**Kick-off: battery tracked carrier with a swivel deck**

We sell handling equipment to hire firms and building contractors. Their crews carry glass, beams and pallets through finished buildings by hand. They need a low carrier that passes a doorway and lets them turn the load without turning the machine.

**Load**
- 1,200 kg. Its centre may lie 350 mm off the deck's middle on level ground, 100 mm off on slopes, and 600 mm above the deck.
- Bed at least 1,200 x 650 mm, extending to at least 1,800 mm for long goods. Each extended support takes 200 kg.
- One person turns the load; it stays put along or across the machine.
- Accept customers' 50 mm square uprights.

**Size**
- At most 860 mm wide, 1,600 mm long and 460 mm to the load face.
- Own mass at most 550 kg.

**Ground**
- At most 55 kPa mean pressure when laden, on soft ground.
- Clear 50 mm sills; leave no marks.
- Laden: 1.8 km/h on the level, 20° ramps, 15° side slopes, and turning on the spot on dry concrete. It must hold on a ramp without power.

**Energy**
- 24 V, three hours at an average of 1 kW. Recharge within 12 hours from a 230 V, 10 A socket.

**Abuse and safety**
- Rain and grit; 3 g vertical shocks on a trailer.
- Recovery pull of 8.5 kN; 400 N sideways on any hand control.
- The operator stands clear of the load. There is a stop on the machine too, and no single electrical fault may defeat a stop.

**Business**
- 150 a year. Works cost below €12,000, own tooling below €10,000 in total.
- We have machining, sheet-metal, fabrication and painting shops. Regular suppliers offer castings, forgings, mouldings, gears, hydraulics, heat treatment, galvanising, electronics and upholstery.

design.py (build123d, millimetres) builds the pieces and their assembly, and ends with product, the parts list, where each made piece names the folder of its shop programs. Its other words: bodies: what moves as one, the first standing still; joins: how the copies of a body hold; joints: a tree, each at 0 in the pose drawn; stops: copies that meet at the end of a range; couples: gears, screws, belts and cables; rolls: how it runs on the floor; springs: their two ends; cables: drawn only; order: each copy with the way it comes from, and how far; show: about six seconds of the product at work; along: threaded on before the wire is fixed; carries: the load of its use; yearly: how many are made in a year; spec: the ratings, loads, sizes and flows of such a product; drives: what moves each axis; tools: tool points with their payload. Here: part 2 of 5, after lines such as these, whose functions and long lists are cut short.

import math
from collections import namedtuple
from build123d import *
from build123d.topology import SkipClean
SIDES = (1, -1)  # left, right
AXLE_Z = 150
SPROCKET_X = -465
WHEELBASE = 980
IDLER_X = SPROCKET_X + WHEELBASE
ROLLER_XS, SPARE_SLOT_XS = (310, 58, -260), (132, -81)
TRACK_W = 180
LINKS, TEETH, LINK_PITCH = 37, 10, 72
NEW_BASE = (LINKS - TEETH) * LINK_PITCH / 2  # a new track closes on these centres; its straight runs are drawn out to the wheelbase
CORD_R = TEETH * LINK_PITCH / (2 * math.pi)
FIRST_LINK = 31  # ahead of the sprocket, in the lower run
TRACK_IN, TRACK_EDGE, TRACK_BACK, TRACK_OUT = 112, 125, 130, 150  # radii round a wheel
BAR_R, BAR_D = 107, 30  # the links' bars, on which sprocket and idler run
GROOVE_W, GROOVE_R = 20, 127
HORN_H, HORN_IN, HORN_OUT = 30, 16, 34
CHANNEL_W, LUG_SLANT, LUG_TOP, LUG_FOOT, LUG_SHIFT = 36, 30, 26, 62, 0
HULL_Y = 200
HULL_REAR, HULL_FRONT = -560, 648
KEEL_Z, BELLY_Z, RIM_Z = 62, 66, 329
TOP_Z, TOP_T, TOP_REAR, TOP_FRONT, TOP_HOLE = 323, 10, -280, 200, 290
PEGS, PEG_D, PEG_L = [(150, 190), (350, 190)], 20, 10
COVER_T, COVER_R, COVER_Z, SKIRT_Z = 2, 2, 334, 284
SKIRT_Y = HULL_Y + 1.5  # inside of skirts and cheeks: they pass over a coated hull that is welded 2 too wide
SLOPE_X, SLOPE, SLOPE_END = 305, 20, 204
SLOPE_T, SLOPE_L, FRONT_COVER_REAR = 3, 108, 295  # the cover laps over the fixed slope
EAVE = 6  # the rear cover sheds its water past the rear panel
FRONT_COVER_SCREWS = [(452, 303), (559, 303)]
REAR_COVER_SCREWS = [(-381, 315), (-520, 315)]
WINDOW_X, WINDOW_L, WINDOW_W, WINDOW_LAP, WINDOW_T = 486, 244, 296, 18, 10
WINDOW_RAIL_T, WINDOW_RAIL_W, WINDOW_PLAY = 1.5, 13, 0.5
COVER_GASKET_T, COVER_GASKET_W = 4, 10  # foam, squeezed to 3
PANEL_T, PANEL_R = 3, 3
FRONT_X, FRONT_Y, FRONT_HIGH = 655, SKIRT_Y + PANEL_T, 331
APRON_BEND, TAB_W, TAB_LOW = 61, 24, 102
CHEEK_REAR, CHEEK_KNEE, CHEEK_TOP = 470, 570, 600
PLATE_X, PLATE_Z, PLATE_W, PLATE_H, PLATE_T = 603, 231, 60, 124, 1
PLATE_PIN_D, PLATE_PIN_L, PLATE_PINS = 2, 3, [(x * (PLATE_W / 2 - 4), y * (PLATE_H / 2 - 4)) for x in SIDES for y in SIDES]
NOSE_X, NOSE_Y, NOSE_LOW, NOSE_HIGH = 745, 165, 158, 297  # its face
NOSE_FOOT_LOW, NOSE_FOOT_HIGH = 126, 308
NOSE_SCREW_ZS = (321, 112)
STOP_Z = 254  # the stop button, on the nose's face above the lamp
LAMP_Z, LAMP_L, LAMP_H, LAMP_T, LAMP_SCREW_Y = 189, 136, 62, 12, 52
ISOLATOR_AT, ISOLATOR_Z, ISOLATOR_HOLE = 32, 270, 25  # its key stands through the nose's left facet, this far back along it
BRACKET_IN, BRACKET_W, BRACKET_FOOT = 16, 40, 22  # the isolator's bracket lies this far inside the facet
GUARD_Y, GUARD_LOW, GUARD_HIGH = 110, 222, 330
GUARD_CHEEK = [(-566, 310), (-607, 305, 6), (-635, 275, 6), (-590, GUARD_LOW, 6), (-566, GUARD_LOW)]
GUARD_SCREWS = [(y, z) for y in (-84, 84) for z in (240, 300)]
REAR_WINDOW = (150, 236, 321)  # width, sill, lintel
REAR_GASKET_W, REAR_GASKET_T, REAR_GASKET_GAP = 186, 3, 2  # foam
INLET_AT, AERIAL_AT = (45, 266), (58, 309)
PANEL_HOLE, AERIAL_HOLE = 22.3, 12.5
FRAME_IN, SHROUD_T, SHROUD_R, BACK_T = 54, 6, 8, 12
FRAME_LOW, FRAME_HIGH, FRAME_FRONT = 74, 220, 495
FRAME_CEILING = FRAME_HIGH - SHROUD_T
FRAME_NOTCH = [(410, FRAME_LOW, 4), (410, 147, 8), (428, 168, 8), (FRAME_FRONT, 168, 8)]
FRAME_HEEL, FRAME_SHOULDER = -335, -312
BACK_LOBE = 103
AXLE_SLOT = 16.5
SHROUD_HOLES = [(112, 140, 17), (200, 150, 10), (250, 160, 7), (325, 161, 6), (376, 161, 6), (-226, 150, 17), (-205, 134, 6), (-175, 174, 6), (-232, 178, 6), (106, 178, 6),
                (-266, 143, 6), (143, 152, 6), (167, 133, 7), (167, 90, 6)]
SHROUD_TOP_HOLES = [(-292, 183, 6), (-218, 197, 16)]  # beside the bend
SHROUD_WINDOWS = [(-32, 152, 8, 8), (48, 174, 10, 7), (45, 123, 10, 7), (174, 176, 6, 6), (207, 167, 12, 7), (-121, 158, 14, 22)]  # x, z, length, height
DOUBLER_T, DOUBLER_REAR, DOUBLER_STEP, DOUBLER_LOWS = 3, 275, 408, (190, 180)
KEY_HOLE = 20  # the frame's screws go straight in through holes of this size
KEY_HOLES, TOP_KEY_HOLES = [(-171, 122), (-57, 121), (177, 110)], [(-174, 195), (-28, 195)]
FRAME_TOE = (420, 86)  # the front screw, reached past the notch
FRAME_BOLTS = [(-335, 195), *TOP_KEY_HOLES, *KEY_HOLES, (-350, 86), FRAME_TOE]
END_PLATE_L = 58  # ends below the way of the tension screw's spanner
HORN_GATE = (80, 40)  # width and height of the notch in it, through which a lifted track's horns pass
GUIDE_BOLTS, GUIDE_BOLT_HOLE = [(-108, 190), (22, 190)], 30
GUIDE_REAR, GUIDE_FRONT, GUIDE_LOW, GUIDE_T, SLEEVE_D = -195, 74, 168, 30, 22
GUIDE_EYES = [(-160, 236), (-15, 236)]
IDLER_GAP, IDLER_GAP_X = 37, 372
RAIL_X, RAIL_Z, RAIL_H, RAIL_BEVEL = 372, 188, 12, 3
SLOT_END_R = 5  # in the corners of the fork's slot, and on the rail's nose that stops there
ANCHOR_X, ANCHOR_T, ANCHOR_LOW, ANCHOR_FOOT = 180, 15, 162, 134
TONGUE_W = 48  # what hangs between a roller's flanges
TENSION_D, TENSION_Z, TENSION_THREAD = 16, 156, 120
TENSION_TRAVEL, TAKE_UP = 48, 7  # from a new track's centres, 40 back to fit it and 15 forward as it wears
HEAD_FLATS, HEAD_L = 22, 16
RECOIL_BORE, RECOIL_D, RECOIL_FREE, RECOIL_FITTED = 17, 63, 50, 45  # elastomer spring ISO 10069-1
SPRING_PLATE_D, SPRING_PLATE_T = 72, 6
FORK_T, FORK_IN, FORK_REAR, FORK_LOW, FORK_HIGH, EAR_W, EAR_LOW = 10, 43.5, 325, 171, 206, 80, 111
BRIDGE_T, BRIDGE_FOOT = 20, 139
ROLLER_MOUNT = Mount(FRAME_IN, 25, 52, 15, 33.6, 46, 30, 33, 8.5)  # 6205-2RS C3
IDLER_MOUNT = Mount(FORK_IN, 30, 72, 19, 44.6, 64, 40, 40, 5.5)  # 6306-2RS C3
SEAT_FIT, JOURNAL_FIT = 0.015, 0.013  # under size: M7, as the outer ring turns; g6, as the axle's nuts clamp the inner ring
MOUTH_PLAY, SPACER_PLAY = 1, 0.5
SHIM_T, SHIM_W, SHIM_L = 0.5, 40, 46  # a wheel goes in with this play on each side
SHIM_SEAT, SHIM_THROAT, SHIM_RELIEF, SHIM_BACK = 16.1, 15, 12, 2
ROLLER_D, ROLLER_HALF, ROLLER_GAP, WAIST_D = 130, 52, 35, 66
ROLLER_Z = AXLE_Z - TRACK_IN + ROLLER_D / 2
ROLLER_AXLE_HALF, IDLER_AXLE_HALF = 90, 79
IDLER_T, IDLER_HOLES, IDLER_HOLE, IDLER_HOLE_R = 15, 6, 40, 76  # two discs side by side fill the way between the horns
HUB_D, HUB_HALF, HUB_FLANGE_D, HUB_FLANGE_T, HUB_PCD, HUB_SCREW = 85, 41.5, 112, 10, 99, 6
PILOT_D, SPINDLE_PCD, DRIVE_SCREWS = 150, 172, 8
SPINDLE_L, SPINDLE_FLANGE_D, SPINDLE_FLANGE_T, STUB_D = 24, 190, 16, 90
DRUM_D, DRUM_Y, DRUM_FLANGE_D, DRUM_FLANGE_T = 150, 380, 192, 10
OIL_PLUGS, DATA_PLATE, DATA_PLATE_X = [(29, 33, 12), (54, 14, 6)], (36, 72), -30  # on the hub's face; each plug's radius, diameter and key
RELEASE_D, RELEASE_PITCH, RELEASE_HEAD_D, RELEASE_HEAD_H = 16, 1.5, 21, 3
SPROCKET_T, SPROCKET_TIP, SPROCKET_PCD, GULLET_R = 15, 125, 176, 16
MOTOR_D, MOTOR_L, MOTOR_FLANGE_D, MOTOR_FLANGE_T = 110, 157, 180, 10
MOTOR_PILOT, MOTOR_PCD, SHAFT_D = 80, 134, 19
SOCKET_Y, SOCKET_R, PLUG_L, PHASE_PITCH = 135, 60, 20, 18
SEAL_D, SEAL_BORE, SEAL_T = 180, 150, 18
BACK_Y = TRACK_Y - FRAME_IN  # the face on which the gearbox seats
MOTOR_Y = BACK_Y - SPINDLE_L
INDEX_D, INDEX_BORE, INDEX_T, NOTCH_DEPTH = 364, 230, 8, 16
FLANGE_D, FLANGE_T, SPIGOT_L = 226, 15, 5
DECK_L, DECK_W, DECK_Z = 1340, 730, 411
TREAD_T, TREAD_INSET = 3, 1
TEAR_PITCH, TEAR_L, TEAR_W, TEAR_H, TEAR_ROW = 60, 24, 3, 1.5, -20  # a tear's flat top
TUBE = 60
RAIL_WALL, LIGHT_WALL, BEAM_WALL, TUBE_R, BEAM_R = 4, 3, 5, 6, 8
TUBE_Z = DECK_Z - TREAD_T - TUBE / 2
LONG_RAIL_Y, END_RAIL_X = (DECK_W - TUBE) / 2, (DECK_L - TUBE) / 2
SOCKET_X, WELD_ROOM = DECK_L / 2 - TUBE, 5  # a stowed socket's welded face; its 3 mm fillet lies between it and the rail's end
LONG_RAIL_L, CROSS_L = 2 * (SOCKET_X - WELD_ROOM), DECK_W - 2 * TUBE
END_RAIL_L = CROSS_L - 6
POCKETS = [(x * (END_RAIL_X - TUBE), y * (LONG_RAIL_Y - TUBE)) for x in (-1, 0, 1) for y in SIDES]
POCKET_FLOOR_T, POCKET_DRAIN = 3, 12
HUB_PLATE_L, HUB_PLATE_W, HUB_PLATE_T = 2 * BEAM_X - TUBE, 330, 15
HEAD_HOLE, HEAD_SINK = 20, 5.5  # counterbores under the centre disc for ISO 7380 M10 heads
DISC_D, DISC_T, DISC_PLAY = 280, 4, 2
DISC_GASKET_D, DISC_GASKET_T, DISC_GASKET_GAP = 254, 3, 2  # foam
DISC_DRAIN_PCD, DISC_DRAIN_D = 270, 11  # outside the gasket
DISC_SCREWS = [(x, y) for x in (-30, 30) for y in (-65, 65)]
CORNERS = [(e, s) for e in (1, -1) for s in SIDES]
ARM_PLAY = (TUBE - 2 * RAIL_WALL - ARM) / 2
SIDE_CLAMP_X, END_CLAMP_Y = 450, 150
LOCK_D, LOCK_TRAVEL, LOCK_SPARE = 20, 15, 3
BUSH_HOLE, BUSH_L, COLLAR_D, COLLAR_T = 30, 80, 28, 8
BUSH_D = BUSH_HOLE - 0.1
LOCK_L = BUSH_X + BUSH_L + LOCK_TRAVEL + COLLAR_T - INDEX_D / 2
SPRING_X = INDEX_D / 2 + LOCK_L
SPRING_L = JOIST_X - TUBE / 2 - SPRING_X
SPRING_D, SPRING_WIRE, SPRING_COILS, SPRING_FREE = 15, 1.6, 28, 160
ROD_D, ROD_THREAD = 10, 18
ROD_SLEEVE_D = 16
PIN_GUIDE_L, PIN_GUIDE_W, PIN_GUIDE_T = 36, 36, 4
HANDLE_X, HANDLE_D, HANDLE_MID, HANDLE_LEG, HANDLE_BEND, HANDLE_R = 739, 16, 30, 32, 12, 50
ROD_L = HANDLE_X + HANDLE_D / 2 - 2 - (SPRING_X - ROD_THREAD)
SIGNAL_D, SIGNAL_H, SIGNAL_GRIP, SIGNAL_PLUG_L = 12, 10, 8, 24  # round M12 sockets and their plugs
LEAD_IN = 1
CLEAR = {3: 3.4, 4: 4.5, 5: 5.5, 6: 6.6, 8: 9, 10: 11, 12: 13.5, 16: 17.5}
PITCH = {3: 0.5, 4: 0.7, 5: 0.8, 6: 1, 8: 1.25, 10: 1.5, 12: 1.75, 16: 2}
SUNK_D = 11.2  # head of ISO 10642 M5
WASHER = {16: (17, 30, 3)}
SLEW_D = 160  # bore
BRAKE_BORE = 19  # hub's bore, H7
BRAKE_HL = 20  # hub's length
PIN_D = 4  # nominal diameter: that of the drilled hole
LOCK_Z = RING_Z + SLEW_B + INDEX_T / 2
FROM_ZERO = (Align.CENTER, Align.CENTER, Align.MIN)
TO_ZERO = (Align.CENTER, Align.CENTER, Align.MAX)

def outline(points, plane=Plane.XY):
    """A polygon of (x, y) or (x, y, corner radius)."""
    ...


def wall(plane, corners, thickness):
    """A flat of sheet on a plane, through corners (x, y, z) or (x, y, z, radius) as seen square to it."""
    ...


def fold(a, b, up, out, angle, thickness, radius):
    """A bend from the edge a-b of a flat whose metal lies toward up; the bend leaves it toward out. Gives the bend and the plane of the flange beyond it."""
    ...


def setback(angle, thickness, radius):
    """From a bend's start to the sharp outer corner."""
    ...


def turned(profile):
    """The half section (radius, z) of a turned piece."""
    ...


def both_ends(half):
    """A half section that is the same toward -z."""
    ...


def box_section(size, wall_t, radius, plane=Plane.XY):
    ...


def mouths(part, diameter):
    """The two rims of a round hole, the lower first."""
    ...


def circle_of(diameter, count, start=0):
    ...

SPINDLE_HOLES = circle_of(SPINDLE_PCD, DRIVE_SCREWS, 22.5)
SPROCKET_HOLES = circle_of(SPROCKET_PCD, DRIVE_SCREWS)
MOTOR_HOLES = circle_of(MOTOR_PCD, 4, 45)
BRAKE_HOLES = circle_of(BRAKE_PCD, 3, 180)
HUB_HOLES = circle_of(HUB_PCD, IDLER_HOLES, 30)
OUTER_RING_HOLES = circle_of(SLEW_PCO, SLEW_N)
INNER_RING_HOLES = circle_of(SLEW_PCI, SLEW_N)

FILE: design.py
def make_front_cover():
    """Over the batteries, whose bay must breathe: it has no gasket, and the floor drains. z = 0 is its top face.

    With the deck across, its front is lifted over the front frame's cheeks and it is drawn forward.
    """
    bend, half, low = COVER_T + COVER_R, SKIRT_Y - COVER_R, SKIRT_Z - COVER_Z
    start, neck, end = FRONT_COVER_REAR, HULL_Y - 5, CHEEK_TOP - 4
    tail = -(SLOPE_X - SLOPE_END) * math.tan(math.radians(SLOPE))
    edge = [(start, half), (end, half), (end, neck), (end + 3, neck), (end + 3, half + 1.5), (FRONT_X - 4, half + 1.5), (FRONT_X, neck)]
    with BuildPart() as cover:
        add(wall(Plane((0, 0, 0), (1, 0, 0), (0, 0, -1)), [(x, y, 0) for x, y in edge] + [(x, -y, 0) for x, y in reversed(edge)], COVER_T))
        for s in SIDES:
            corner, plane = fold((start, s * half, 0), (end, s * half, 0), (0, 0, -1), (0, s, 0), 90, COVER_T, COVER_R)
            add(corner)
            add(wall(plane, [(start, 0, -bend), (end, 0, -bend), (CHEEK_KNEE - 2, 0, low, 3), (SLOPE_END, 0, low, 3), (SLOPE_END, 0, tail)], COVER_T))
        with BuildSketch():
            with Locations((WINDOW_X, 0)):
                RectangleRounded(WINDOW_L, WINDOW_W, 10)
        extrude(amount=-COVER_T, mode=Mode.SUBTRACT)
        with BuildSketch(Plane.XZ):
            with Locations(*[(x, z - COVER_Z) for x, z in FRONT_COVER_SCREWS]):
                Circle(CLEAR[5] / 2)
        extrude(amount=FRONT_Y, both=True, mode=Mode.SUBTRACT)
    return cover.part


PANE_L, PANE_W = WINDOW_L + 2 * WINDOW_LAP, WINDOW_W + 2 * WINDOW_LAP


def make_window():
    """Thick enough to be stepped on."""
    with BuildPart() as window:
        with BuildSketch():
            RectangleRounded(PANE_L, PANE_W, 15)
        extrude(amount=WINDOW_T)
    return window.part


def make_window_rail():
    """A Z section under the cover that carries the window's edge; z = 0 lies on the cover, and the window toward -y."""
    t, half = WINDOW_RAIL_T, PANE_L / 2
    web = WINDOW_T + WINDOW_PLAY - 3 * t
    with BuildPart() as rail:
        add(wall(Plane((0, 0, 0), (1, 0, 0), (0, 0, -1)), [(-half, 2 * t, 0), (half, 2 * t, 0), (half, 2 * t + WINDOW_RAIL_W, 0), (-half, 2 * t + WINDOW_RAIL_W, 0)], t))
        corner, plane = fold((-half, 2 * t, 0), (half, 2 * t, 0), (0, 0, -1), (0, -1, 0), 90, t, t)
        add(corner)
        extrude(outline([(half, 0), (half, web), (-half, web), (-half, 0)], plane), t, dir=plane.z_dir)
        corner, plane = fold(plane.from_local_coords((-half, web)), plane.from_local_coords((half, web)), plane.z_dir, plane.y_dir, -90, t, t)
        add(corner)
        extrude(outline([(half, 0), (half, WINDOW_RAIL_W), (-half, WINDOW_RAIL_W), (-half, 0)], plane), t, dir=plane.z_dir)
    return rail.part


REAR_COVER_FRONT = TOP_REAR - 1


def make_rear_cover():
    """Over the drives and the tray; z = 0 is its top face."""
    bend, half, low, rear, front = COVER_T + COVER_R, SKIRT_Y - COVER_R, SKIRT_Z - COVER_Z, HULL_REAR - EAVE, REAR_COVER_FRONT
    with BuildPart() as cover:
        add(wall(Plane((0, 0, 0), (1, 0, 0), (0, 0, -1)), [(rear, -half, 0), (front, -half, 0), (front, half, 0), (rear, half, 0)], COVER_T))
        for s in SIDES:
            corner, plane = fold((rear, s * half, 0), (front, s * half, 0), (0, 0, -1), (0, s, 0), 90, COVER_T, COVER_R)
            add(corner)
            add(wall(plane, [(rear, 0, -bend), (front, 0, -bend), (front, 0, low, 4), (rear, 0, low, 4)], COVER_T))
        with BuildSketch(Plane.XZ):
            with Locations(*[(x, z - COVER_Z) for x, z in REAR_COVER_SCREWS]):
                Circle(CLEAR[5] / 2)
        extrude(amount=FRONT_Y, both=True, mode=Mode.SUBTRACT)
    return cover.part


def make_cover_gasket():
    """Under the rear cover, on the rim of the drive bay."""
    length, width = REAR_COVER_FRONT - HULL_REAR, 2 * (SKIRT_Y - COVER_R)
    with BuildPart() as gasket:
        with BuildSketch():
            with Locations((HULL_REAR + length / 2, 0)):
                RectangleRounded(length, width, 1)
                RectangleRounded(length - 2 * COVER_GASKET_W, width - 2 * COVER_GASKET_W, 3, mode=Mode.SUBTRACT)
        extrude(amount=COVER_GASKET_T)
    return gasket.part


NOSE_L = NOSE_X - FRONT_X
FACET = math.degrees(math.atan2(NOSE_L, FRONT_Y - NOSE_Y))  # the bend from the nose's face to its side


def make_nose():
    """A face with four facets, a flange above and a tab below; x = 0 is its face."""
    t, r, deep = COVER_T, COVER_R, NOSE_L - COVER_T
    slopes = {1: (NOSE_HIGH, NOSE_FOOT_HIGH), -1: (NOSE_LOW, NOSE_FOOT_LOW)}
    angles = {way: math.degrees(math.atan2(deep, abs(foot - face))) for way, (face, foot) in slopes.items()}
    edge = {way: slopes[way][0] - way * setback(angles[way], t, r) for way in slopes}
    half, relief = NOSE_Y - setback(FACET, t, r), 1.5
    level = lambda way, back: slopes[way][0] + (slopes[way][1] - slopes[way][0]) * back / deep
    across = lambda back: NOSE_Y + (FRONT_Y - NOSE_Y) * back / NOSE_L
    with BuildPart() as nose:
        face = [(half - relief, edge[1]), (half - relief, edge[1] - relief), (half, edge[1] - relief), (half, edge[-1] + relief), (half - relief, edge[-1] + relief), (half - relief, edge[-1])]
        add(wall(Plane((0, 0, 0), (0, -1, 0), (-1, 0, 0)), [(0, y, z) for y, z in face] + [(0, -y, z) for y, z in reversed(face)], t))
        for way, flange, top in ((1, FRONT_Y - 3, FRONT_HIGH), (-1, TAB_W / 2, TAB_LOW)):
            corner, plane = fold((0, relief - half, edge[way]), (0, half - relief, edge[way]), (-1, 0, 0), (0, 0, way), angles[way], t, r)
            add(corner)
            lean = math.sin(math.radians(angles[way]))
            length = deep / lean - setback(angles[way], t, r) - setback(angles[way], 0, r)
            lip = length + 3.2  # the lower facet runs on to the frame, beside its tab
            facet = [(half - relief, 0), (across(4), 1), *([(across(deep - 3), length - 3)] if way > 0 else [(across(deep), lip), (flange + t, lip), (flange + t, length - 3)]),
                     (flange, length - 3), (flange, length)]
            extrude(outline(facet + [(-x, y) for x, y in reversed(facet)], plane), t, dir=plane.z_dir)
            corner, plane = fold(plane.from_local_coords((-flange, length)), plane.from_local_coords((flange, length)), plane.z_dir, plane.y_dir, -angles[way], t, r)
            add(corner)
            add(wall(plane, [(0, -flange, plane.origin.Z), (0, flange, plane.origin.Z), (0, flange, top, 4), (0, -flange, top, 4)], t))
        for s in SIDES:
            corner, plane = fold((0, s * half, edge[-1] + relief), (0, s * half, edge[1] - relief), (-1, 0, 0), (0, s, 0), FACET, t, r)
            add(corner)
            near, far, seam = -plane.origin.X, NOSE_L - 0.3, t + 0.8
            add(wall(plane, [(-near, s * across(near), edge[-1] + relief), (-near, s * across(near), edge[1] - relief), (-5, s * across(5), level(1, 5) - seam),
                             (-far, s * across(far), level(1, far) - seam), (-far, s * across(far), level(-1, far) + seam), (-5, s * across(5), level(-1, 5) + seam)], t))
        with BuildSketch(Plane.YZ):
            with Locations(*[(s * LAMP_SCREW_Y, LAMP_Z) for s in SIDES], *[(0, z) for z in NOSE_SCREW_ZS]):
                Circle(CLEAR[6] / 2)
            with Locations((0, LAMP_Z)):
                Circle(SIGNAL_D / 2 + 1)  # the lamp's socket
            with Locations((0, STOP_Z)):
                Circle(PANEL_HOLE / 2)
        extrude(amount=-NOSE_L, mode=Mode.SUBTRACT)
        with Locations(ISOLATOR_PLACE):
            Cylinder(ISOLATOR_HOLE / 2, 3 * t, mode=Mode.SUBTRACT)
    return nose.part


ISOLATOR_PLACE = Location(Plane((-ISOLATOR_AT * math.sin(math.radians(FACET)), NOSE_Y + ISOLATOR_AT * math.cos(math.radians(FACET)), ISOLATOR_Z),
                                (0, 0, 1), (math.cos(math.radians(FACET)), math.sin(math.radians(FACET)), 0)))


def make_isolator_bracket():
    """Holds the isolator on the front frame, so that no power cable hangs on the nose; z = 0 is its outer face, and y points forward."""
    angle, w, facet = 180 - FACET, BRACKET_W / 2, math.radians(FACET)
    back = NOSE_L / math.sin(facet) - ISOLATOR_AT - BRACKET_IN / math.tan(facet) - setback(angle, PANEL_T, PANEL_R)
    with BuildPart() as bracket:
        add(wall(Plane((0, 0, 0), (1, 0, 0), (0, 0, -1)), [(-w, -back, 0), (w, -back, 0), (w, w, 0, 8), (-w, w, 0, 8)], PANEL_T))
        corner, plane = fold((-w, -back, 0), (w, -back, 0), (0, 0, -1), (0, -1, 0), angle, PANEL_T, PANEL_R)
        add(corner)
        extrude(outline([(w, 0), (w, BRACKET_FOOT), (-w, BRACKET_FOOT), (-w, 0)], plane), PANEL_T, dir=plane.z_dir)
        Cylinder(PANEL_HOLE / 2, PANEL_T, align=TO_ZERO, mode=Mode.SUBTRACT)
    return bracket.part


def make_rear_panel():
    """Holds inlet and aerial between two guards; x = 0 lies on its gasket."""
    half, shoulder = GUARD_Y - PANEL_T - PANEL_R, GUARD_CHEEK[0][1]
    edge = [(half, GUARD_LOW), (half, shoulder), (half - 3, shoulder), (half - 10, GUARD_HIGH)]
    with BuildPart() as panel:
        add(wall(Plane((0, 0, 0), (0, -1, 0), (-1, 0, 0)), [(0, y, z) for y, z in edge] + [(0, -y, z) for y, z in reversed(edge)], PANEL_T))
        for s in SIDES:
            corner, plane = fold((0, s * half, GUARD_LOW), (0, s * half, shoulder), (-1, 0, 0), (0, s, 0), 90, PANEL_T, PANEL_R)
            add(corner)
            add(wall(plane, [(x - HULL_REAR, 0, z, *radius) for x, z, *radius in GUARD_CHEEK], PANEL_T))
        with BuildSketch(Plane.YZ):
            with Locations(*GUARD_SCREWS):
                Circle(CLEAR[5] / 2)
            with Locations(INLET_AT):
                Circle(PANEL_HOLE / 2)
            with Locations(AERIAL_AT):
                Circle(AERIAL_HOLE / 2)
        extrude(amount=-PANEL_T, mode=Mode.SUBTRACT)
    return panel.part


def make_rear_gasket():
    """Between the rear panel and the hull, round the window and the screws."""
    width, sill, lintel = REAR_WINDOW
    with BuildPart() as gasket:
        with BuildSketch():
            with Locations((0, (GUARD_LOW + RIM_Z) / 2)):
                RectangleRounded(REAR_GASKET_W, RIM_Z - GUARD_LOW, 3)
            with Locations((0, (sill + lintel) / 2)):
                RectangleRounded(width, lintel - sill, 8, mode=Mode.SUBTRACT)
            with Locations(*GUARD_SCREWS):
                Circle(CLEAR[5] / 2, mode=Mode.SUBTRACT)
        extrude(amount=REAR_GASKET_T)
    return gasket.part


def make_rating_plate():
    with BuildPart() as plate:
        with BuildSketch():
            RectangleRounded(PLATE_W, PLATE_H, 2)
            with Locations(*PLATE_PINS):
                Circle(PLATE_PIN_D / 2 + 0.1, mode=Mode.SUBTRACT)
        extrude(amount=PLATE_T)
    return plate.part


# ---------------------------------------------------------------- track frames
def axle_slots(xs, z):
    """Slots open downward, into which axles are lifted."""
    with BuildSketch() as slots:
        with Locations(*[(x, z - 25 - (AXLE_SLOT - 16) / 2) for x in xs]):
            SlotCenterToCenter(50, AXLE_SLOT, rotation=90)
    return slots.sketch


BACK_BORE, PEG_HOLE = PILOT_D + 0.05, PEG_D + 0.5  # H8 for the gearbox's pilot


def make_back_plate():
    """The frame's inner wall, which carries the gearbox."""
    toe, notch = FRAME_TOE[0] + 14, FRAME_NOTCH[0][0]
    with BuildPart() as plate:
        with BuildSketch() as face:
            add(outline([(SPROCKET_X, FRAME_LOW), (toe, FRAME_LOW, 4), (toe, FRAME_LOW + 22, 8), (notch, FRAME_LOW + 44, 8), *FRAME_NOTCH[1:], (FRAME_FRONT, FRAME_CEILING), (SPROCKET_X, FRAME_CEILING)]))
            with Locations((SPROCKET_X, AXLE_Z)):
                Circle(BACK_LOBE)
            fillet([v for v in face.vertices() if SPROCKET_X + 20 < v.X < SPROCKET_X + BACK_LOBE - 5], 25)
            with Locations((SPROCKET_X, AXLE_Z)):
                Circle(BACK_BORE / 2, mode=Mode.SUBTRACT)
                with Locations(*SPINDLE_HOLES):
                    Circle(CLEAR[10] / 2, mode=Mode.SUBTRACT)
            with Locations(*FRAME_BOLTS):
                Circle(CLEAR[12] / 2, mode=Mode.SUBTRACT)
            with Locations(*PEGS):
                Circle(PEG_HOLE / 2, mode=Mode.SUBTRACT)
            with Locations(*GUIDE_BOLTS):
                Circle(12 / 2, mode=Mode.SUBTRACT)  # tapped M12
            add(axle_slots(ROLLER_XS + SPARE_SLOT_XS, ROLLER_Z), mode=Mode.SUBTRACT)
        extrude(amount=BACK_T)
        chamfer(mouths(plate, BACK_BORE), LEAD_IN)
    return plate.part


def shroud():
    """Outer wall and roof of the left frame; y = 0 is the middle of the track."""
    out, eaves = FRAME_IN + SHROUD_T, FRAME_CEILING - SHROUD_R
    near, far = FRAME_IN - SHROUD_R, -FRAME_IN - BACK_T / 2
    with BuildPart() as part:
        side = [(FRAME_HEEL, FRAME_LOW), *FRAME_NOTCH, (FRAME_FRONT, eaves), (FRAME_SHOULDER, eaves)]
        add(wall(Plane.XZ.offset(-out), [(x, out, z, *radius) for x, z, *radius in side], SHROUD_T))
        corner, plane = fold((FRAME_SHOULDER, out, eaves), (FRAME_FRONT, out, eaves), (0, -1, 0), (0, 0, 1), 90, SHROUD_T, SHROUD_R)
        add(corner)
        add(wall(plane, [(FRAME_SHOULDER, near, 0), (FRAME_FRONT, near, 0), (FRAME_FRONT, far, 0), (FRAME_SHOULDER, far, 0)], SHROUD_T))
        with BuildSketch(Plane.XZ):
            for x, z, d in SHROUD_HOLES + SHROUD_TOP_HOLES + [(*p, KEY_HOLE) for p in KEY_HOLES + TOP_KEY_HOLES] + [(*p, GUIDE_BOLT_HOLE) for p in GUIDE_BOLTS]:
                with Locations((x, z)):
                    Circle(d / 2)
            for x, z, length, height in SHROUD_WINDOWS:
                with Locations((x, z)):
                    Rectangle(length, height)
            add(axle_slots(ROLLER_XS + SPARE_SLOT_XS, ROLLER_Z))
        extrude(amount=-out, mode=Mode.SUBTRACT)
        with BuildSketch(Plane.XY.offset(FRAME_CEILING)):
            with Locations((FRAME_FRONT, 0)):
                RectangleRounded(2 * (FRAME_FRONT - IDLER_GAP_X), IDLER_GAP, 6)  # the idler stands through the roof
            with Locations(((GUIDE_REAR + GUIDE_FRONT) / 2, 0)):
                Rectangle(GUIDE_FRONT - GUIDE_REAR + 3, GUIDE_T + 0.8)  # and so does the guide
        extrude(amount=SHROUD_T, mode=Mode.SUBTRACT)
    return part.part


def make_left_shroud():
    with BuildPart() as left:
        add(shroud())
    return left.part


def make_right_shroud():
    with BuildPart() as right:
        add(mirror(shroud(), Plane.XZ, mode=Mode.PRIVATE))
    return right.part


def make_shroud_doubler():
    """Stiffens the shroud above the idler's notch."""
    (rear_low, front_low), eaves = DOUBLER_LOWS, FRAME_CEILING - SHROUD_R
    with BuildPart() as doubler:
        extrude(outline([(DOUBLER_REAR, rear_low, 3), (DOUBLER_STEP, rear_low, 6), (DOUBLER_STEP + rear_low - front_low, front_low, 6), (FRAME_FRONT, front_low, 3), (FRAME_FRONT, eaves), (DOUBLER_REAR, eaves)]), DOUBLER_T)
    return doubler.part


HEEL_SLOPE = Vector(FRAME_SHOULDER - FRAME_HEEL, 0, FRAME_CEILING - SHROUD_R - FRAME_LOW)


def make_end_plate():
    """Keeps the sprocket's dirt off the rear roller."""
    with BuildPart() as plate:
        with BuildSketch():
            Rectangle(END_PLATE_L, 2 * FRAME_IN + SHROUD_T / 2, align=(Align.MIN, Align.CENTER))
            RectangleRounded(2 * HORN_GATE[1], HORN_GATE[0], 6, mode=Mode.SUBTRACT)
        extrude(amount=SHROUD_T)
    return plate.part


def tee(half, shoulder, top, foot, corner=0):
    """Spans the frame above a roller, with a tongue for the tension screw at the origin."""
    upper = [(half, top - corner), (half - corner, top)] if corner else [(half, top)]
    side = [(TONGUE_W / 2, foot, 6), (TONGUE_W / 2, shoulder, 5), (half, shoulder), *upper]
    return outline([(y, z - TENSION_Z, *r) for y, z, *r in side] + [(-y, z - TENSION_Z, *r) for y, z, *r in reversed(side)])


def make_anchor_plate():
    """One takes the recoil spring's thrust; the other closes the frame's heel, where the screw's head holds the spring's setting."""
    with BuildPart() as plate:
        with BuildSketch():
            add(tee(FRAME_IN, ANCHOR_LOW, FRAME_CEILING, ANCHOR_FOOT, SHROUD_R))
            Circle(CLEAR[TENSION_D] / 2, mode=Mode.SUBTRACT)
        extrude(amount=ANCHOR_T)
    return plate.part


def make_spring_plate():
    """At each end of the recoil spring."""
    return plain_ring(CLEAR[TENSION_D], SPRING_PLATE_D, SPRING_PLATE_T)


RECOIL_X = ANCHOR_X + ANCHOR_T + SPRING_PLATE_T
JAM_X = RECOIL_X + RECOIL_FITTED + SPRING_PLATE_T
HEAD_X = FRAME_SHOULDER - WASHER[TENSION_D][2]
TENSION_REAR = HEAD_X - HEAD_L + 3  # short of the head's end, for a plug weld
TENSION_L = round(FORK_REAR + BRIDGE_T + TAKE_UP - TENSION_REAR)


def make_tension_screw():
    """Runs the length of the frame, so that a spanner reaches its head from the side with the track on."""
    with BuildPart() as screw:
        Cylinder(TENSION_D / 2, TENSION_L, align=FROM_ZERO)  # M16 at the far end
    return screw.part


def make_tension_head():
    with BuildPart() as head:
        with BuildSketch():
            RegularPolygon(HEAD_FLATS / 2, 6, major_radius=False)
            Circle(TENSION_D / 2, mode=Mode.SUBTRACT)
        extrude(amount=HEAD_L)
    return head.part


RAIL_SECTION = [(y * FORK_T / 2 - dy, s * (RAIL_H / 2 - dz)) for s, steps in ((1, 1), (-1, -1)) for y, dy, dz in ((1, 0, RAIL_BEVEL), (1, RAIL_BEVEL, 0), (-1, 0, 0))[::steps]]


def make_fork_rail():
    """Bevelled toward the wall at +y, so that its seams can be dressed flush. The flat of its rounded nose is the fork's stop."""
    length, half = FRAME_FRONT - RAIL_X, RAIL_H / 2
    with BuildPart() as rail:
        extrude(outline(RAIL_SECTION, Plane.YZ), length, dir=(1, 0, 0))
        extrude(outline([(0, -half), (length, -half, SLOT_END_R), (length, half, SLOT_END_R), (0, half)], Plane.XZ), FORK_T / 2, both=True, mode=Mode.INTERSECT)
    return rail.part


def make_fork_cheek():
    """x = 0 is the idler's axis; the long slot rides on the frame's rail."""
    rear, slot = FORK_REAR - IDLER_X, RAIL_H + 0.6
    stop = FRAME_FRONT + TENSION_TRAVEL - IDLER_X
    with BuildPart() as cheek:
        with BuildSketch():
            add(outline([(rear, FORK_LOW), (-EAR_W / 2, FORK_LOW, 6), (-EAR_W / 2, EAR_LOW, 20), (EAR_W / 2, EAR_LOW, 20), (EAR_W / 2, FORK_HIGH, 4), (rear, FORK_HIGH),
                         (rear, RAIL_Z + slot / 2 + 1), (rear + 3, RAIL_Z + slot / 2), (stop, RAIL_Z + slot / 2, SLOT_END_R), (stop, RAIL_Z - slot / 2, SLOT_END_R),
                         (rear + 3, RAIL_Z - slot / 2), (rear, RAIL_Z - slot / 2 - 1)]))
            add(axle_slots([0], AXLE_Z), mode=Mode.SUBTRACT)
        extrude(amount=FORK_T)
    return cheek.part


def make_fork_bridge():
    with BuildPart() as bridge:
        with BuildSketch():
            add(tee(FORK_IN, FORK_LOW + 1, FORK_HIGH, BRIDGE_FOOT))
            Circle(TENSION_D / 2, mode=Mode.SUBTRACT)  # tapped M16
        extrude(amount=BRIDGE_T)
    return bridge.part


GUIDE_TOP, GUIDE_HOLE = AXLE_Z + BAR_R - 0.5, SLEEVE_D + 0.5
GUIDE_HOLES = [*GUIDE_BOLTS, *TOP_KEY_HOLES, *GUIDE_EYES]  # the sleeves and two of the frame's screws pass through it
GUIDE_OUTLINE = [(GUIDE_REAR, GUIDE_LOW, 10), (GUIDE_FRONT, GUIDE_LOW, 10), (GUIDE_FRONT, GUIDE_TOP, 30), (GUIDE_REAR, GUIDE_TOP, 30)]


def make_track_guide():
    """Carries the upper run of the track, and keeps it in line by its horns."""
    with BuildPart() as guide:
        with BuildSketch():
            add(outline(GUIDE_OUTLINE))
            with Locations(*GUIDE_HOLES):
                Circle(GUIDE_HOLE / 2, mode=Mode.SUBTRACT)
        extrude(amount=GUIDE_T)
    return guide.part


SLEEVE_BORE = 14
SLEEVE_PROFILE = both_ends([(SLEEVE_BORE / 2, FRAME_IN), (SLEEVE_D / 2 - 1, FRAME_IN), (SLEEVE_D / 2, FRAME_IN - 1)])


def make_guide_sleeve():
    with BuildPart() as sleeve:
        revolve(turned(SLEEVE_PROFILE), Axis.Z)
    return sleeve.part

# ---------------------------------------------------------------- wheels
def bearing_face(mount):
    """How far a bearing's outer face lies from the middle of its wheel."""
    return mount.inside - SHIM_T - mount.spacer_l


def wheel_bore(half, mount):
    """A wide mouth, a seat and a shoulder: each bearing is pressed in from its own end, by its outer ring."""
    face, mouth, r = bearing_face(mount), (mount.outside + MOUTH_PLAY) / 2, (mount.outside - SEAT_FIT) / 2
    return [(mouth + LEAD_IN, half), (mouth, half - LEAD_IN), (mouth, face + LEAD_IN), (r, face), (r, face - mount.width), (mount.shoulder_bore / 2, face - mount.width)]


def bearing_ring(seat, race, width):
    """With rounded corners on its seat; balls and seals are drawn as part of the outer ring."""
    with BuildPart() as ring:
        revolve(turned([(seat / 2, 0, 1), (race / 2, 0), (race / 2, width), (seat / 2, width, 1)]), Axis.Z)
    return ring.part


def bearing_rings(mount):
    return bearing_ring(mount.bore, mount.race, mount.width), bearing_ring(mount.outside, mount.race + 0.2, mount.width)


ROLLER_RIM = [(WAIST_D / 2, ROLLER_GAP), (ROLLER_D / 2, ROLLER_GAP), (ROLLER_D / 2, ROLLER_HALF - 3), (ROLLER_D / 2 - 3, ROLLER_HALF)]


def make_roller():
    with BuildPart() as roller:
        revolve(turned(both_ends(ROLLER_RIM + wheel_bore(ROLLER_HALF, ROLLER_MOUNT))), Axis.Z)
    return roller.part


def axle_half(mount, half):
    """M16 end with a plain neck in the wall, bearing seat and shoulder."""
    shoulder, end, r = bearing_face(mount) - mount.width, mount.inside - SHIM_T - 0.5, (mount.bore - JOURNAL_FIT) / 2
    return [(0, half), (6.6, half), (8, half - 1.4), (8, mount.inside + 4), (8, end), (r - 1, end), (r, end - 1), (r, shoulder), (mount.axle_d / 2, shoulder)]


def make_roller_axle():
    with BuildPart() as axle:
        revolve(turned(both_ends(axle_half(ROLLER_MOUNT, ROLLER_AXLE_HALF))), Axis.Z)
    return axle.part


def make_idler_axle():
    with BuildPart() as axle:
        revolve(turned(both_ends(axle_half(IDLER_MOUNT, IDLER_AXLE_HALF))), Axis.Z)
    return axle.part


def wheel_spacer(mount):
    """The chamfer leads the wheel in between its walls."""
    with BuildPart() as spacer:
        Cylinder(mount.spacer_d / 2, mount.spacer_l, align=FROM_ZERO)
        chamfer(spacer.edges().group_by(Axis.Z)[-1], LEAD_IN)
        Hole((mount.bore + SPACER_PLAY) / 2)
    return spacer.part


def make_wheel_spacer():
    return wheel_spacer(ROLLER_MOUNT)


def make_idler_spacer():
    return wheel_spacer(IDLER_MOUNT)


def make_axle_shim():
    """Pushed up over the axle once the wheel is in, so that the nuts don't draw the walls together; a tight frame takes fewer, a wide one more.

    Its legs spring apart about its narrow back and snap round the axle, so that it stays there until the nuts are tight.
    """
    top, low, throat = SHIM_W / 2, SHIM_W / 2 - SHIM_L, SHIM_THROAT / 2
    mouth = [(throat, 0), (throat, top / 3), (throat + 3, top)]
    with BuildPart() as shim:
        with BuildSketch():
            with Locations((0, (top + low) / 2)):
                RectangleRounded(SHIM_W, SHIM_L, 6)
            Circle(SHIM_SEAT / 2, mode=Mode.SUBTRACT)
            add(outline(mouth + [(-x, y) for x, y in reversed(mouth)]), mode=Mode.SUBTRACT)
            RectangleRounded(SHIM_RELIEF, -low - SHIM_BACK, 1, align=(Align.CENTER, Align.MAX), mode=Mode.SUBTRACT)
        extrude(amount=SHIM_T)
    return shim.part


HUB_FLANGE_Z = -IDLER_T


def make_idler_hub():
    """z points inboard; both discs are screwed to its flange."""
    r, bore = HUB_D / 2, wheel_bore(HUB_HALF, IDLER_MOUNT)
    rim = [(r - 1, -HUB_HALF), (r, 1 - HUB_HALF), (r, HUB_FLANGE_Z - HUB_FLANGE_T), (HUB_FLANGE_D / 2, HUB_FLANGE_Z - HUB_FLANGE_T), (HUB_FLANGE_D / 2, HUB_FLANGE_Z), (r, HUB_FLANGE_Z), (r, HUB_HALF - 1), (r - 1, HUB_HALF)]
    with BuildPart() as hub:
        revolve(turned(rim + both_ends(bore)), Axis.Z)
        with Locations(*HUB_HOLES):
            Hole(HUB_SCREW / 2)  # tapped M6
    return hub.part


IDLER_BORE = HUB_D + 0.1


def make_idler_disc():
    with BuildPart() as disc:
        with BuildSketch():
            Circle(BAR_R)
            Circle(IDLER_BORE / 2, mode=Mode.SUBTRACT)
            with PolarLocations(IDLER_HOLE_R, IDLER_HOLES):
                Circle(IDLER_HOLE / 2, mode=Mode.SUBTRACT)
            with Locations(*HUB_HOLES):
                Circle(CLEAR[HUB_SCREW] / 2, mode=Mode.SUBTRACT)
        extrude(amount=IDLER_T)
        chamfer(mouths(disc, IDLER_BORE)[0], LEAD_IN)
    return disc.part


SPROCKET_BORE = DRUM_D + 0.1


def make_sprocket():
    flank = GULLET_R * math.sqrt(2)
    with BuildPart() as sprocket:
        with BuildSketch() as face:
            Circle(SPROCKET_TIP)
            with PolarLocations(BAR_R + GULLET_R, TEETH):
                add(outline([(-flank, 0, GULLET_R), (15, -15 - flank), (15, 15 + flank)]), mode=Mode.SUBTRACT)
            Circle(SPROCKET_BORE / 2, mode=Mode.SUBTRACT)
            with Locations(*SPROCKET_HOLES):
                Circle(CLEAR[10] / 2, mode=Mode.SUBTRACT)
        extrude(amount=SPROCKET_T)
        chamfer(mouths(sprocket, SPROCKET_BORE)[0], LEAD_IN)
    return sprocket.part


def link_at(run):
    """x of the wheel centre, or on a straight run of the place itself, and the angle round it, for a place that far along the cord from under the sprocket."""
    bow, stretch = math.pi * CORD_R, WHEELBASE / NEW_BASE
    run %= LINKS * LINK_PITCH
    if run < NEW_BASE:
        return run * stretch, 0
    if run < NEW_BASE + bow:
        return WHEELBASE, math.degrees((run - NEW_BASE) / CORD_R)
    if run < 2 * NEW_BASE + bow:
        return (2 * NEW_BASE + bow - run) * stretch, 180
    return 0, 180 + math.degrees((run - 2 * NEW_BASE - bow) / CORD_R)


def round_the_loop(shift=0):
    return [(Pos(x, 0, 0) * Rot(0, -angle, 0), angle) for x, angle in (link_at(FIRST_LINK + shift + k * LINK_PITCH) for k in range(LINKS))]


def track_link():
    """A link's bar and its two guide horns, as they lie in the lower run."""
    with BuildPart() as link:
        with BuildSketch(Plane.XZ):
            with Locations((0, -BAR_R - BAR_D / 2)):
                Circle(BAR_D / 2)
            with Locations((0, -GROOVE_R - 1)):
                Rectangle(2 * BAR_D, BAR_D, align=(Align.CENTER, Align.MAX), mode=Mode.SUBTRACT)
        extrude(amount=HORN_IN + 4, both=True)
        for s in SIDES:
            with BuildSketch(Plane.XY.offset(-TRACK_IN - 1.5)):
                with Locations((0, s * (HORN_IN + HORN_OUT) / 2)):
                    Rectangle(31, HORN_OUT - HORN_IN)
            with BuildSketch(Plane.XY.offset(HORN_H - TRACK_IN)):
                with Locations((0, s * (HORN_OUT - 7))):
                    Rectangle(12, 8)
            loft(ruled=True)
    return link.part


def track_lugs():
    """One pitch of tread: a slanted bar with a square heel on each side of the centre channel."""
    inner, outer, root = CHANNEL_W / 2, TRACK_W / 2 - 0.5, TRACK_IN + 5
    with BuildPart() as lugs:
        for s in SIDES:
            for z, length in ((root, LUG_FOOT), (TRACK_OUT, LUG_TOP)):
                with BuildSketch(Plane.XY.offset(-z)):
                    add(outline([(s * way * LUG_SLANT / 2 + end * length / 2, s * y) for way, y, end in ((-1, inner + 6, -1), (-1, inner + 6, 1), (1, outer, 1), (1, outer, -1))]))
            loft(ruled=True)
            for z, length, width in ((root + 1, 54, 24), (TRACK_OUT - 3, 36, 13)):
                with BuildSketch(Plane.XY.offset(-z)):
                    with Locations((-s * LUG_SLANT / 6, s * (inner + 9))):
                        Rectangle(length, width)
            loft(ruled=True)
    return lugs.part


def make_track():
    """Bought; the origin is the sprocket's centre."""
    half = TRACK_W / 2
    edge = [(GROOVE_W / 2, GROOVE_R), (GROOVE_W / 2, TRACK_IN), (half, TRACK_IN), (half, TRACK_EDGE), (half - 24, TRACK_BACK)]
    section = [(y, -r) for y, r in edge] + [(-y, -r) for y, r in reversed(edge)]
    link, lugs = track_link(), track_lugs()
    with BuildPart() as bent:  # round a wheel the lugs are trimmed instead of bent
        add(lugs)
        Cylinder(TRACK_OUT - 0.3, 2 * TRACK_W, rotation=(90, 0, 0), mode=Mode.INTERSECT)
    with BuildPart() as track:
        for x, way in ((0, 1), (WHEELBASE, -1)):
            face = outline([(y, way * z) for y, z in section], Plane.YZ.offset(x))
            extrude(face, WHEELBASE, dir=(way, 0, 0))
            revolve(face, Axis((x, 0, 0), (0, 1, 0)), 180)
    copies = [place * link for place, _ in round_the_loop()] + [place * (bent.part if angle % 180 else lugs) for place, angle in round_the_loop(LUG_SHIFT)]
    with SkipClean():
        return track.part.fuse(*copies)


# ---------------------------------------------------------------- drive units (bought); z points outboard
DRUM_SEAT = FRAME_IN - SPROCKET_T / 2
DRUM_END = DRUM_Y - BACK_Y
STUB_END = DRUM_END - 24


def make_gearbox_spindle():
    with BuildPart() as spindle:
        revolve(turned([(16, 4 - SPINDLE_L), (MOTOR_PILOT / 2 + 0.02, 4 - SPINDLE_L), (MOTOR_PILOT / 2 + 0.02, -SPINDLE_L), (PILOT_D / 2 - 1, -SPINDLE_L), (PILOT_D / 2, 1 - SPINDLE_L), (PILOT_D / 2, 0),
                        (SPINDLE_FLANGE_D / 2, 0), (SPINDLE_FLANGE_D / 2, SPINDLE_FLANGE_T), (STUB_D / 2, SPINDLE_FLANGE_T), (STUB_D / 2, STUB_END), (16, STUB_END)]), Axis.Z)
        with Locations(*SPINDLE_HOLES):
            Cylinder(10 / 2, SPINDLE_FLANGE_T, align=FROM_ZERO, mode=Mode.SUBTRACT)
        with Locations(*[(x, y, -SPINDLE_L) for x, y in MOTOR_HOLES]):
            Cylinder(8 / 2, 20, align=FROM_ZERO, mode=Mode.SUBTRACT)
    return spindle.part


HUB_FACE, HUB_COVER = DRUM_END - 2, STUB_END + 6
RELEASE_SEAT = HUB_FACE - RELEASE_HEAD_H
RELEASE_L = RELEASE_SEAT - HUB_COVER


def make_gearbox_hub():
    r, low, under, flange = DRUM_D / 2, SPINDLE_FLANGE_T + 0.1, DRUM_SEAT - DRUM_FLANGE_T, DRUM_FLANGE_D / 2
    with BuildPart() as hub:
        revolve(turned([(STUB_D / 2 + 0.04, low), (r + 3, low), (r + 3, under), (flange - 2.5, under), (flange, under + 2.5), (flange, DRUM_SEAT), (r, DRUM_SEAT), (r, DRUM_END - 2), (r - 2, DRUM_END),
                        (r - 8, DRUM_END), (r - 8, DRUM_END - 6), (r - 11, DRUM_END - 6), (r - 11, DRUM_END - 3), (r - 13, HUB_FACE), (RELEASE_HEAD_D / 2 + 0.5, HUB_FACE), (RELEASE_HEAD_D / 2 + 0.5, RELEASE_SEAT),
                        (RELEASE_D / 2, RELEASE_SEAT), (RELEASE_D / 2, HUB_COVER), (STUB_D / 2 + 0.04, HUB_COVER)]), Axis.Z)
        with Locations(*[(x, y, under) for x, y in SPROCKET_HOLES]):
            Cylinder(10 / 2, DRUM_FLANGE_T, align=FROM_ZERO, mode=Mode.SUBTRACT)
        with BuildSketch(Plane.XY.offset(HUB_FACE)):
            for x, d, key in OIL_PLUGS:
                with Locations((x, 0)):
                    Circle(d / 2)
                    Circle(d / 2 - 1.5, mode=Mode.SUBTRACT)
                    RegularPolygon(key / 2, 6, major_radius=False)
        extrude(amount=-4, mode=Mode.SUBTRACT)
        with BuildSketch(Plane.XY.offset(HUB_FACE)):
            with Locations((DATA_PLATE_X, 0)):
                RectangleRounded(*DATA_PLATE, 2)
        extrude(amount=1.5)
    return hub.part


def make_gearbox_release_screw():
    """Turned out 8 with a hexagon key, it draws the sun gear out of mesh: the track then rolls with the brake on, for towing."""
    r, head = RELEASE_D / 2, RELEASE_HEAD_D / 2
    return socket_screw([(0, -RELEASE_L), (r, -RELEASE_L), (r, 0), (head, 0), (head, RELEASE_HEAD_H - 0.5), (head - 0.5, RELEASE_HEAD_H)], 8, RELEASE_HEAD_H, 7)


def make_gearbox_sun_shaft():
    with BuildPart() as shaft:
        revolve(turned([(SHAFT_D / 2, 4 - SPINDLE_L), (15.96, 4 - SPINDLE_L), (15.96, HUB_COVER - 0.1), (0, HUB_COVER - 0.1), (0, 12), (SHAFT_D / 2, 12)]), Axis.Z)
        with Locations((0, 0, 4 - SPINDLE_L)):
            Box(6, SHAFT_D / 2 + 2.8, 32, align=(Align.CENTER, Align.MIN, Align.MIN), mode=Mode.SUBTRACT)  # keyway, DIN 6885
    return shaft.part


SOCKET_Z = SOCKET_Y - MOTOR_Y
STATOR_D, ROTOR_D, STACK = 98, 55, (-116, -36)


def make_motor_housing():
    """z = 0 is the flange's face; the brake bears on the iron end shield."""
    with BuildPart() as housing:
        revolve(turned([(10.04, 3), (MOTOR_PILOT / 2 - 0.5, 3), (MOTOR_PILOT / 2, 2.5), (MOTOR_PILOT / 2, 0), (MOTOR_FLANGE_D / 2, 0), (MOTOR_FLANGE_D / 2, -MOTOR_FLANGE_T), (MOTOR_D / 2, -MOTOR_FLANGE_T),
                        (MOTOR_D / 2, -MOTOR_L), (10.04, -MOTOR_L), (10.04, 15 - MOTOR_L), (STATOR_D / 2, 15 - MOTOR_L), (STATOR_D / 2, -14), (10.04, -14)]), Axis.Z)
        with Locations((SOCKET_R, 0, SOCKET_Z)):
            Box(9, 40, 62, align=(Align.MAX, Align.CENTER, Align.CENTER))
        with BuildSketch(Plane.YZ.offset(SOCKET_R)):
            add(plug_nose(SOCKET_Z))
        extrude(amount=-5, mode=Mode.SUBTRACT)
        with Locations(*[(x, y, -MOTOR_FLANGE_T) for x, y in MOTOR_HOLES]):
            Cylinder(CLEAR[8] / 2, MOTOR_FLANGE_T, align=FROM_ZERO, mode=Mode.SUBTRACT)
        with Locations(*[(x, y, -MOTOR_L) for x, y in BRAKE_HOLES]):
            Cylinder(5 / 2, 14, align=FROM_ZERO, mode=Mode.SUBTRACT)
    return housing.part


def plug_nose(middle=0, grip=0):
    """Keyed by one cut corner."""
    w, l = 13 + grip, 25 + grip
    return outline([(-w, middle - l), (w, middle - l), (w, middle + l - 7), (w - 7, middle + l), (-w, middle + l)])


def make_motor_plug():
    with BuildPart() as plug:
        Box(PLUG_L, 38, 60, align=(Align.MIN, Align.CENTER, Align.CENTER))
        fillet(plug.edges().filter_by(Axis.X), 5)
        with BuildSketch(Plane.YZ):
            add(plug_nose(grip=0.02))
        extrude(amount=-5)
    return plug.part


def make_motor_stator():
    low, high, r = *STACK, ROTOR_D / 2 + 0.6
    with BuildPart() as stator:
        revolve(turned([(r, low), (r + 3, low), (r + 3, low - 13), (44, low - 13), (44, low), (STATOR_D / 2, low), (STATOR_D / 2, high), (44, high), (44, high + 13), (r + 3, high + 13), (r + 3, high), (r, high)]), Axis.Z)
    return stator.part


def make_motor_encoder():
    with BuildPart() as encoder:
        with BuildSketch(Plane.XY.offset(15 - MOTOR_L)):
            Circle(26)
            Circle(10.6, mode=Mode.SUBTRACT)
        extrude(amount=9)
    return encoder.part


def make_motor_rotor():
    low, high, tail = *STACK, -MOTOR_L - BRAKE_HL - 2
    with BuildPart() as rotor:
        revolve(turned([(0, tail), (BRAKE_BORE / 2 - 0.5, tail), (BRAKE_BORE / 2, tail + 0.5), (BRAKE_BORE / 2, -MOTOR_L), (10, -MOTOR_L), (10, low), (ROTOR_D / 2, low), (ROTOR_D / 2, high),
                        (10, high), (10, 3.5), (SHAFT_D / 2, 3.5), (SHAFT_D / 2, 33.5), (SHAFT_D / 2 - 0.5, 34), (0, 34)]), Axis.Z)
        for z, r, length in ((7, SHAFT_D / 2, 25), (tail + 2, BRAKE_BORE / 2, 18)):
            with Locations((0, 0, z)):
                Box(6, r + 2.5, length, align=(Align.CENTER, Align.MIN, Align.MIN))  # keys, DIN 6885
    return rotor.part


def make_motor_seal():
    with BuildPart() as seal:
        with BuildSketch():
            Circle(SEAL_D / 2)
            Circle(SEAL_BORE / 2, mode=Mode.SUBTRACT)
        extrude(amount=SEAL_T)
    return seal.part


# ---------------------------------------------------------------- swivel and lock
def make_index_ring():
    with BuildPart() as ring:
        with BuildSketch():
            Circle(INDEX_D / 2)
            Circle(INDEX_BORE / 2, mode=Mode.SUBTRACT)
            with PolarLocations(INDEX_D / 2, 4):
                RectangleRounded(2 * NOTCH_DEPTH, LOCK_D + 0.6, 3, mode=Mode.SUBTRACT)
            with Locations(*OUTER_RING_HOLES):
                Circle(CLEAR[10] / 2, mode=Mode.SUBTRACT)
        extrude(amount=INDEX_T)
    return ring.part


SPIGOT_D = SLEW_D - 0.1
FLANGE_PLUGS = circle_of(120, 4, 15)  # fixture holes, welded shut


def make_hub_flange():
    """z = 0 lies on the slewing ring, whose bore the spigot centres in and closes.

    A weld round the hub plate's middle hole holds it while spigot, seat and rim are milled, and leaves its rim free for the seal. The deck's screws clamp it between plate and ring.
    """
    r = SPIGOT_D / 2
    with BuildPart() as flange:
        revolve(turned([(0, -SPIGOT_L), (r - LEAD_IN, -SPIGOT_L), (r, LEAD_IN - SPIGOT_L), (r, 0), (FLANGE_D / 2, 0), (FLANGE_D / 2, FLANGE_T), (0, FLANGE_T)]), Axis.Z)
        with Locations(*INNER_RING_HOLES):
            Hole(CLEAR[10] / 2)
        with Locations(*FLANGE_PLUGS):
            Hole(CLEAR[8] / 2)
    return flange.part


RECESS_D, HUB_HOLE, HEAD_SEAT = DISC_D + DISC_PLAY, 90, DISC_T + HEAD_SINK
DISC_DRAINS = circle_of(DISC_DRAIN_PCD, 4, 45)
FIXTURE_HOLES = [(e * (HUB_PLATE_L / 2 - 35), s * (HUB_PLATE_W / 2 - 35)) for e, s in CORNERS]  # hold it on the mill


def make_hub_plate():
    """z = 0 is its top face, with the recess for the centre disc, which drains outside the swivel's seal."""
    with BuildPart() as plate:
        with BuildSketch():
            Rectangle(HUB_PLATE_L, HUB_PLATE_W)
            Circle(HUB_HOLE / 2, mode=Mode.SUBTRACT)
            with Locations(*DISC_DRAINS):
                Circle(DISC_DRAIN_D / 2, mode=Mode.SUBTRACT)
            with Locations(*FIXTURE_HOLES):
                Circle(CLEAR[8] / 2, mode=Mode.SUBTRACT)
            with Locations(*DISC_SCREWS):
                Circle(5 / 2, mode=Mode.SUBTRACT)  # tapped M5
        extrude(amount=-HUB_PLATE_T)
        Cylinder(RECESS_D / 2, DISC_T, align=TO_ZERO, mode=Mode.SUBTRACT)
        with Locations(*[(x, y, -DISC_T) for x, y in INNER_RING_HOLES]):
            CounterBoreHole(CLEAR[10] / 2, HEAD_HOLE / 2, HEAD_SINK)
    return plate.part


def make_centre_disc():
    with BuildPart() as disc:
        Cylinder(DISC_D / 2, DISC_T, align=TO_ZERO)
        with Locations(*DISC_SCREWS):
            CounterSinkHole(CLEAR[5] / 2, SUNK_D / 2, counter_sink_angle=90)
    return disc.part


def make_disc_gasket():
    """Under the centre disc, over the heads of the deck's screws and round each of the disc's own."""
    with BuildPart() as gasket:
        with BuildSketch():
            Circle(DISC_GASKET_D / 2)
            with Locations(*DISC_SCREWS):
                Circle(CLEAR[5] / 2, mode=Mode.SUBTRACT)
        extrude(amount=-DISC_GASKET_T)
    return gasket.part


BUSH_BORE = LOCK_D + 0.5
BUSH_PROFILE = [(BUSH_BORE / 2, 0), (BUSH_D / 2 - 1, 0), (BUSH_D / 2, 1), (BUSH_D / 2, BUSH_L), (BUSH_BORE / 2, BUSH_L)]


def make_lock_bush():
    with BuildPart() as bush:
        revolve(turned(BUSH_PROFILE), Axis.Z)
    return bush.part


LOCK_PROFILE = [(0, 0), (LOCK_D / 2 - 2, 0), (LOCK_D / 2, 2), (LOCK_D / 2, LOCK_L - COLLAR_T), (COLLAR_D / 2, LOCK_L - COLLAR_T), (COLLAR_D / 2, LOCK_L)]
LOCK_TAP, LOCK_DRILL = ROD_THREAD + 4, ROD_THREAD + 9


def make_lock_bolt():
    with BuildPart() as bolt:
        revolve(turned(LOCK_PROFILE + [(0, LOCK_L)]), Axis.Z)
        with Locations((0, 0, LOCK_L)):
            Hole(ROD_D / 2, LOCK_TAP)  # tapped M10
            Hole((ROD_D - PITCH[10]) / 2, LOCK_DRILL)
    return bolt.part


def make_lock_spring():
    with BuildPart() as spring:
        with BuildSketch():
            Circle(SPRING_D / 2)
            Circle(SPRING_D / 2 - SPRING_WIRE, mode=Mode.SUBTRACT)
        extrude(amount=SPRING_L)
    return spring.part


PIN_X = END_RAIL_X - TUBE / 2 - LOCK_SPARE - PIN_D / 2  # the pin meets the front rail and ends the handle's pull
PIN_ALONG_ROD = PIN_X - SPRING_X + ROD_THREAD


def make_lock_rod():
    with BuildPart() as rod:
        Cylinder(ROD_D / 2, ROD_L, align=FROM_ZERO)  # M10 at z = 0
        with Locations((0, 0, PIN_ALONG_ROD)):
            Cylinder(PIN_D / 2, 2 * ROD_D, rotation=(90, 0, 0), mode=Mode.SUBTRACT)
    return rod.part


def make_pin_guide():
    """The stop pin runs in its slot and keeps the handle level, under the load; x = 0 is welded to the front rail."""
    with BuildPart() as guide:
        with BuildSketch():
            Rectangle(PIN_GUIDE_L, PIN_GUIDE_W, align=(Align.MAX, Align.CENTER))
            SlotOverall(2 * (LOCK_TRAVEL + LOCK_SPARE + 2 * PIN_D), PIN_D + 0.6, mode=Mode.SUBTRACT)
        extrude(amount=PIN_GUIDE_T)
    return guide.part


HANDLE_BORE = ROD_D + 0.1


def handle_path():
    """Half of the handle's centre line, which sweeps back toward the deck."""
    with BuildLine() as path:
        middle = Line((0, 0), (0, HANDLE_MID / 2))
        bend = JernArc(middle @ 1, middle % 1, HANDLE_R, HANDLE_BEND)
        PolarLine(bend @ 1, HANDLE_LEG, direction=bend % 1)
    return path.wire()


def make_lock_handle():
    with BuildPart() as handle:
        with BuildSketch(Plane.XZ):
            Circle(HANDLE_D / 2)
        sweep(path=handle_path())
        chamfer(handle.edges().filter_by(GeomType.CIRCLE).sort_by(Axis.Y)[-1], 1)
        mirror(about=Plane.XZ)
        Cylinder(HANDLE_BORE / 2, 2 * HANDLE_D, rotation=(0, 90, 0), mode=Mode.SUBTRACT)
    return handle.part


# ---------------------------------------------------------------- deck; its tubes lie along x
CLAMP_HOLE = 15  # takes the collar of a DIN 929 M12 weld nut
ROD_HOLE = ROD_D + 1
LOCK_RISE = LOCK_Z - TUBE_Z


def deck_tube(length, wall_t, radius, outer_holes=(), cross_hole=None):
    """Clamp-screw holes pierce the wall at +y, level with the middle of an arm; the lock's hole passes through both walls."""
    with BuildPart() as tube:
        extrude(box_section(TUBE, wall_t, radius, Plane.YZ), length / 2, both=True)
        for x in outer_holes:
            with Locations(Location((x, 0, -ARM_PLAY), (-90, 0, 0))):
                Cylinder(CLAMP_HOLE / 2, TUBE, align=FROM_ZERO, mode=Mode.SUBTRACT)
        if cross_hole:
            with Locations(Location((0, 0, LOCK_RISE), (-90, 0, 0))):
                Cylinder(cross_hole / 2, 2 * TUBE, mode=Mode.SUBTRACT)
    return tube.part


def make_long_rail():
    return deck_tube(LONG_RAIL_L, RAIL_WALL, TUBE_R, (-SIDE_CLAMP_X, SIDE_CLAMP_X))


def make_front_rail():
    """Open at both ends, so that the arms can also widen the deck."""
    return deck_tube(END_RAIL_L, RAIL_WALL, TUBE_R, (-END_CLAMP_Y, END_CLAMP_Y), ROD_SLEEVE_D)


def make_rod_sleeve():
    """Crosses the front rail round the lock rod; an arm that is pushed into the rail stops on it."""
    return plain_ring(ROD_HOLE, ROD_SLEEVE_D, TUBE)


def make_rear_rail():
    return deck_tube(END_RAIL_L, RAIL_WALL, TUBE_R, (-END_CLAMP_Y, END_CLAMP_Y))


def make_deck_beam():
    return deck_tube(CROSS_L, BEAM_WALL, BEAM_R, cross_hole=BUSH_HOLE)


def make_deck_joist():
    return deck_tube(CROSS_L, LIGHT_WALL, TUBE_R, cross_hole=ROD_HOLE)


POCKET_H = TUBE - POCKET_FLOOR_T


def make_stake_pocket():
    with BuildPart() as pocket:
        extrude(box_section(TUBE, RAIL_WALL, TUBE_R), POCKET_H)
    return pocket.part


def make_pocket_floor():
    with BuildPart() as floor:
        with BuildSketch():
            RectangleRounded(TUBE - 2, TUBE - 2, TUBE_R - 1)
            Circle(POCKET_DRAIN / 2, mode=Mode.SUBTRACT)
        extrude(amount=POCKET_FLOOR_T)
    return floor.part


TREAD_L, TREAD_W = DECK_L - 2 * TREAD_INSET, DECK_W - 2 * TREAD_INSET
TREAD_NOTCH = (SOCKET_X - 1, END_RAIL_L / 2)  # inner corner of the notch round each socket
POCKET_OPENING, POCKET_CORNER = TUBE - 2 * RAIL_WALL + 2, TUBE_R - RAIL_WALL + 1


def tears():
    """(x, y, angle) of the raised tears: two grids, crossed, that keep clear of edges and openings."""
    room = TEAR_L / 2 + 4
    grid = [(TEAR_PITCH * (i + k / 2), TEAR_PITCH * (j + k / 2) + TEAR_ROW, 45 - 90 * k) for k in (0, 1) for j in range(-5, 7) for i in range(-11, 11)]
    return [(x, y, angle) for x, y, angle in grid
            if abs(x) < TREAD_L / 2 - room and abs(y) < TREAD_W / 2 - room and math.hypot(x, y) > RECESS_D / 2 + room + 3
            and (abs(x) < TREAD_NOTCH[0] - room or abs(y) < TREAD_NOTCH[1] - room)
            and all(max(abs(x - px), abs(y - py)) > POCKET_OPENING / 2 + room for px, py in POCKETS)]


def tear():
    with BuildPart() as bump:
        with BuildSketch():
            SlotOverall(TEAR_L + 2 * TEAR_H, TEAR_W + 2 * TEAR_H)
        extrude(amount=TEAR_H, taper=45)
    return bump.part
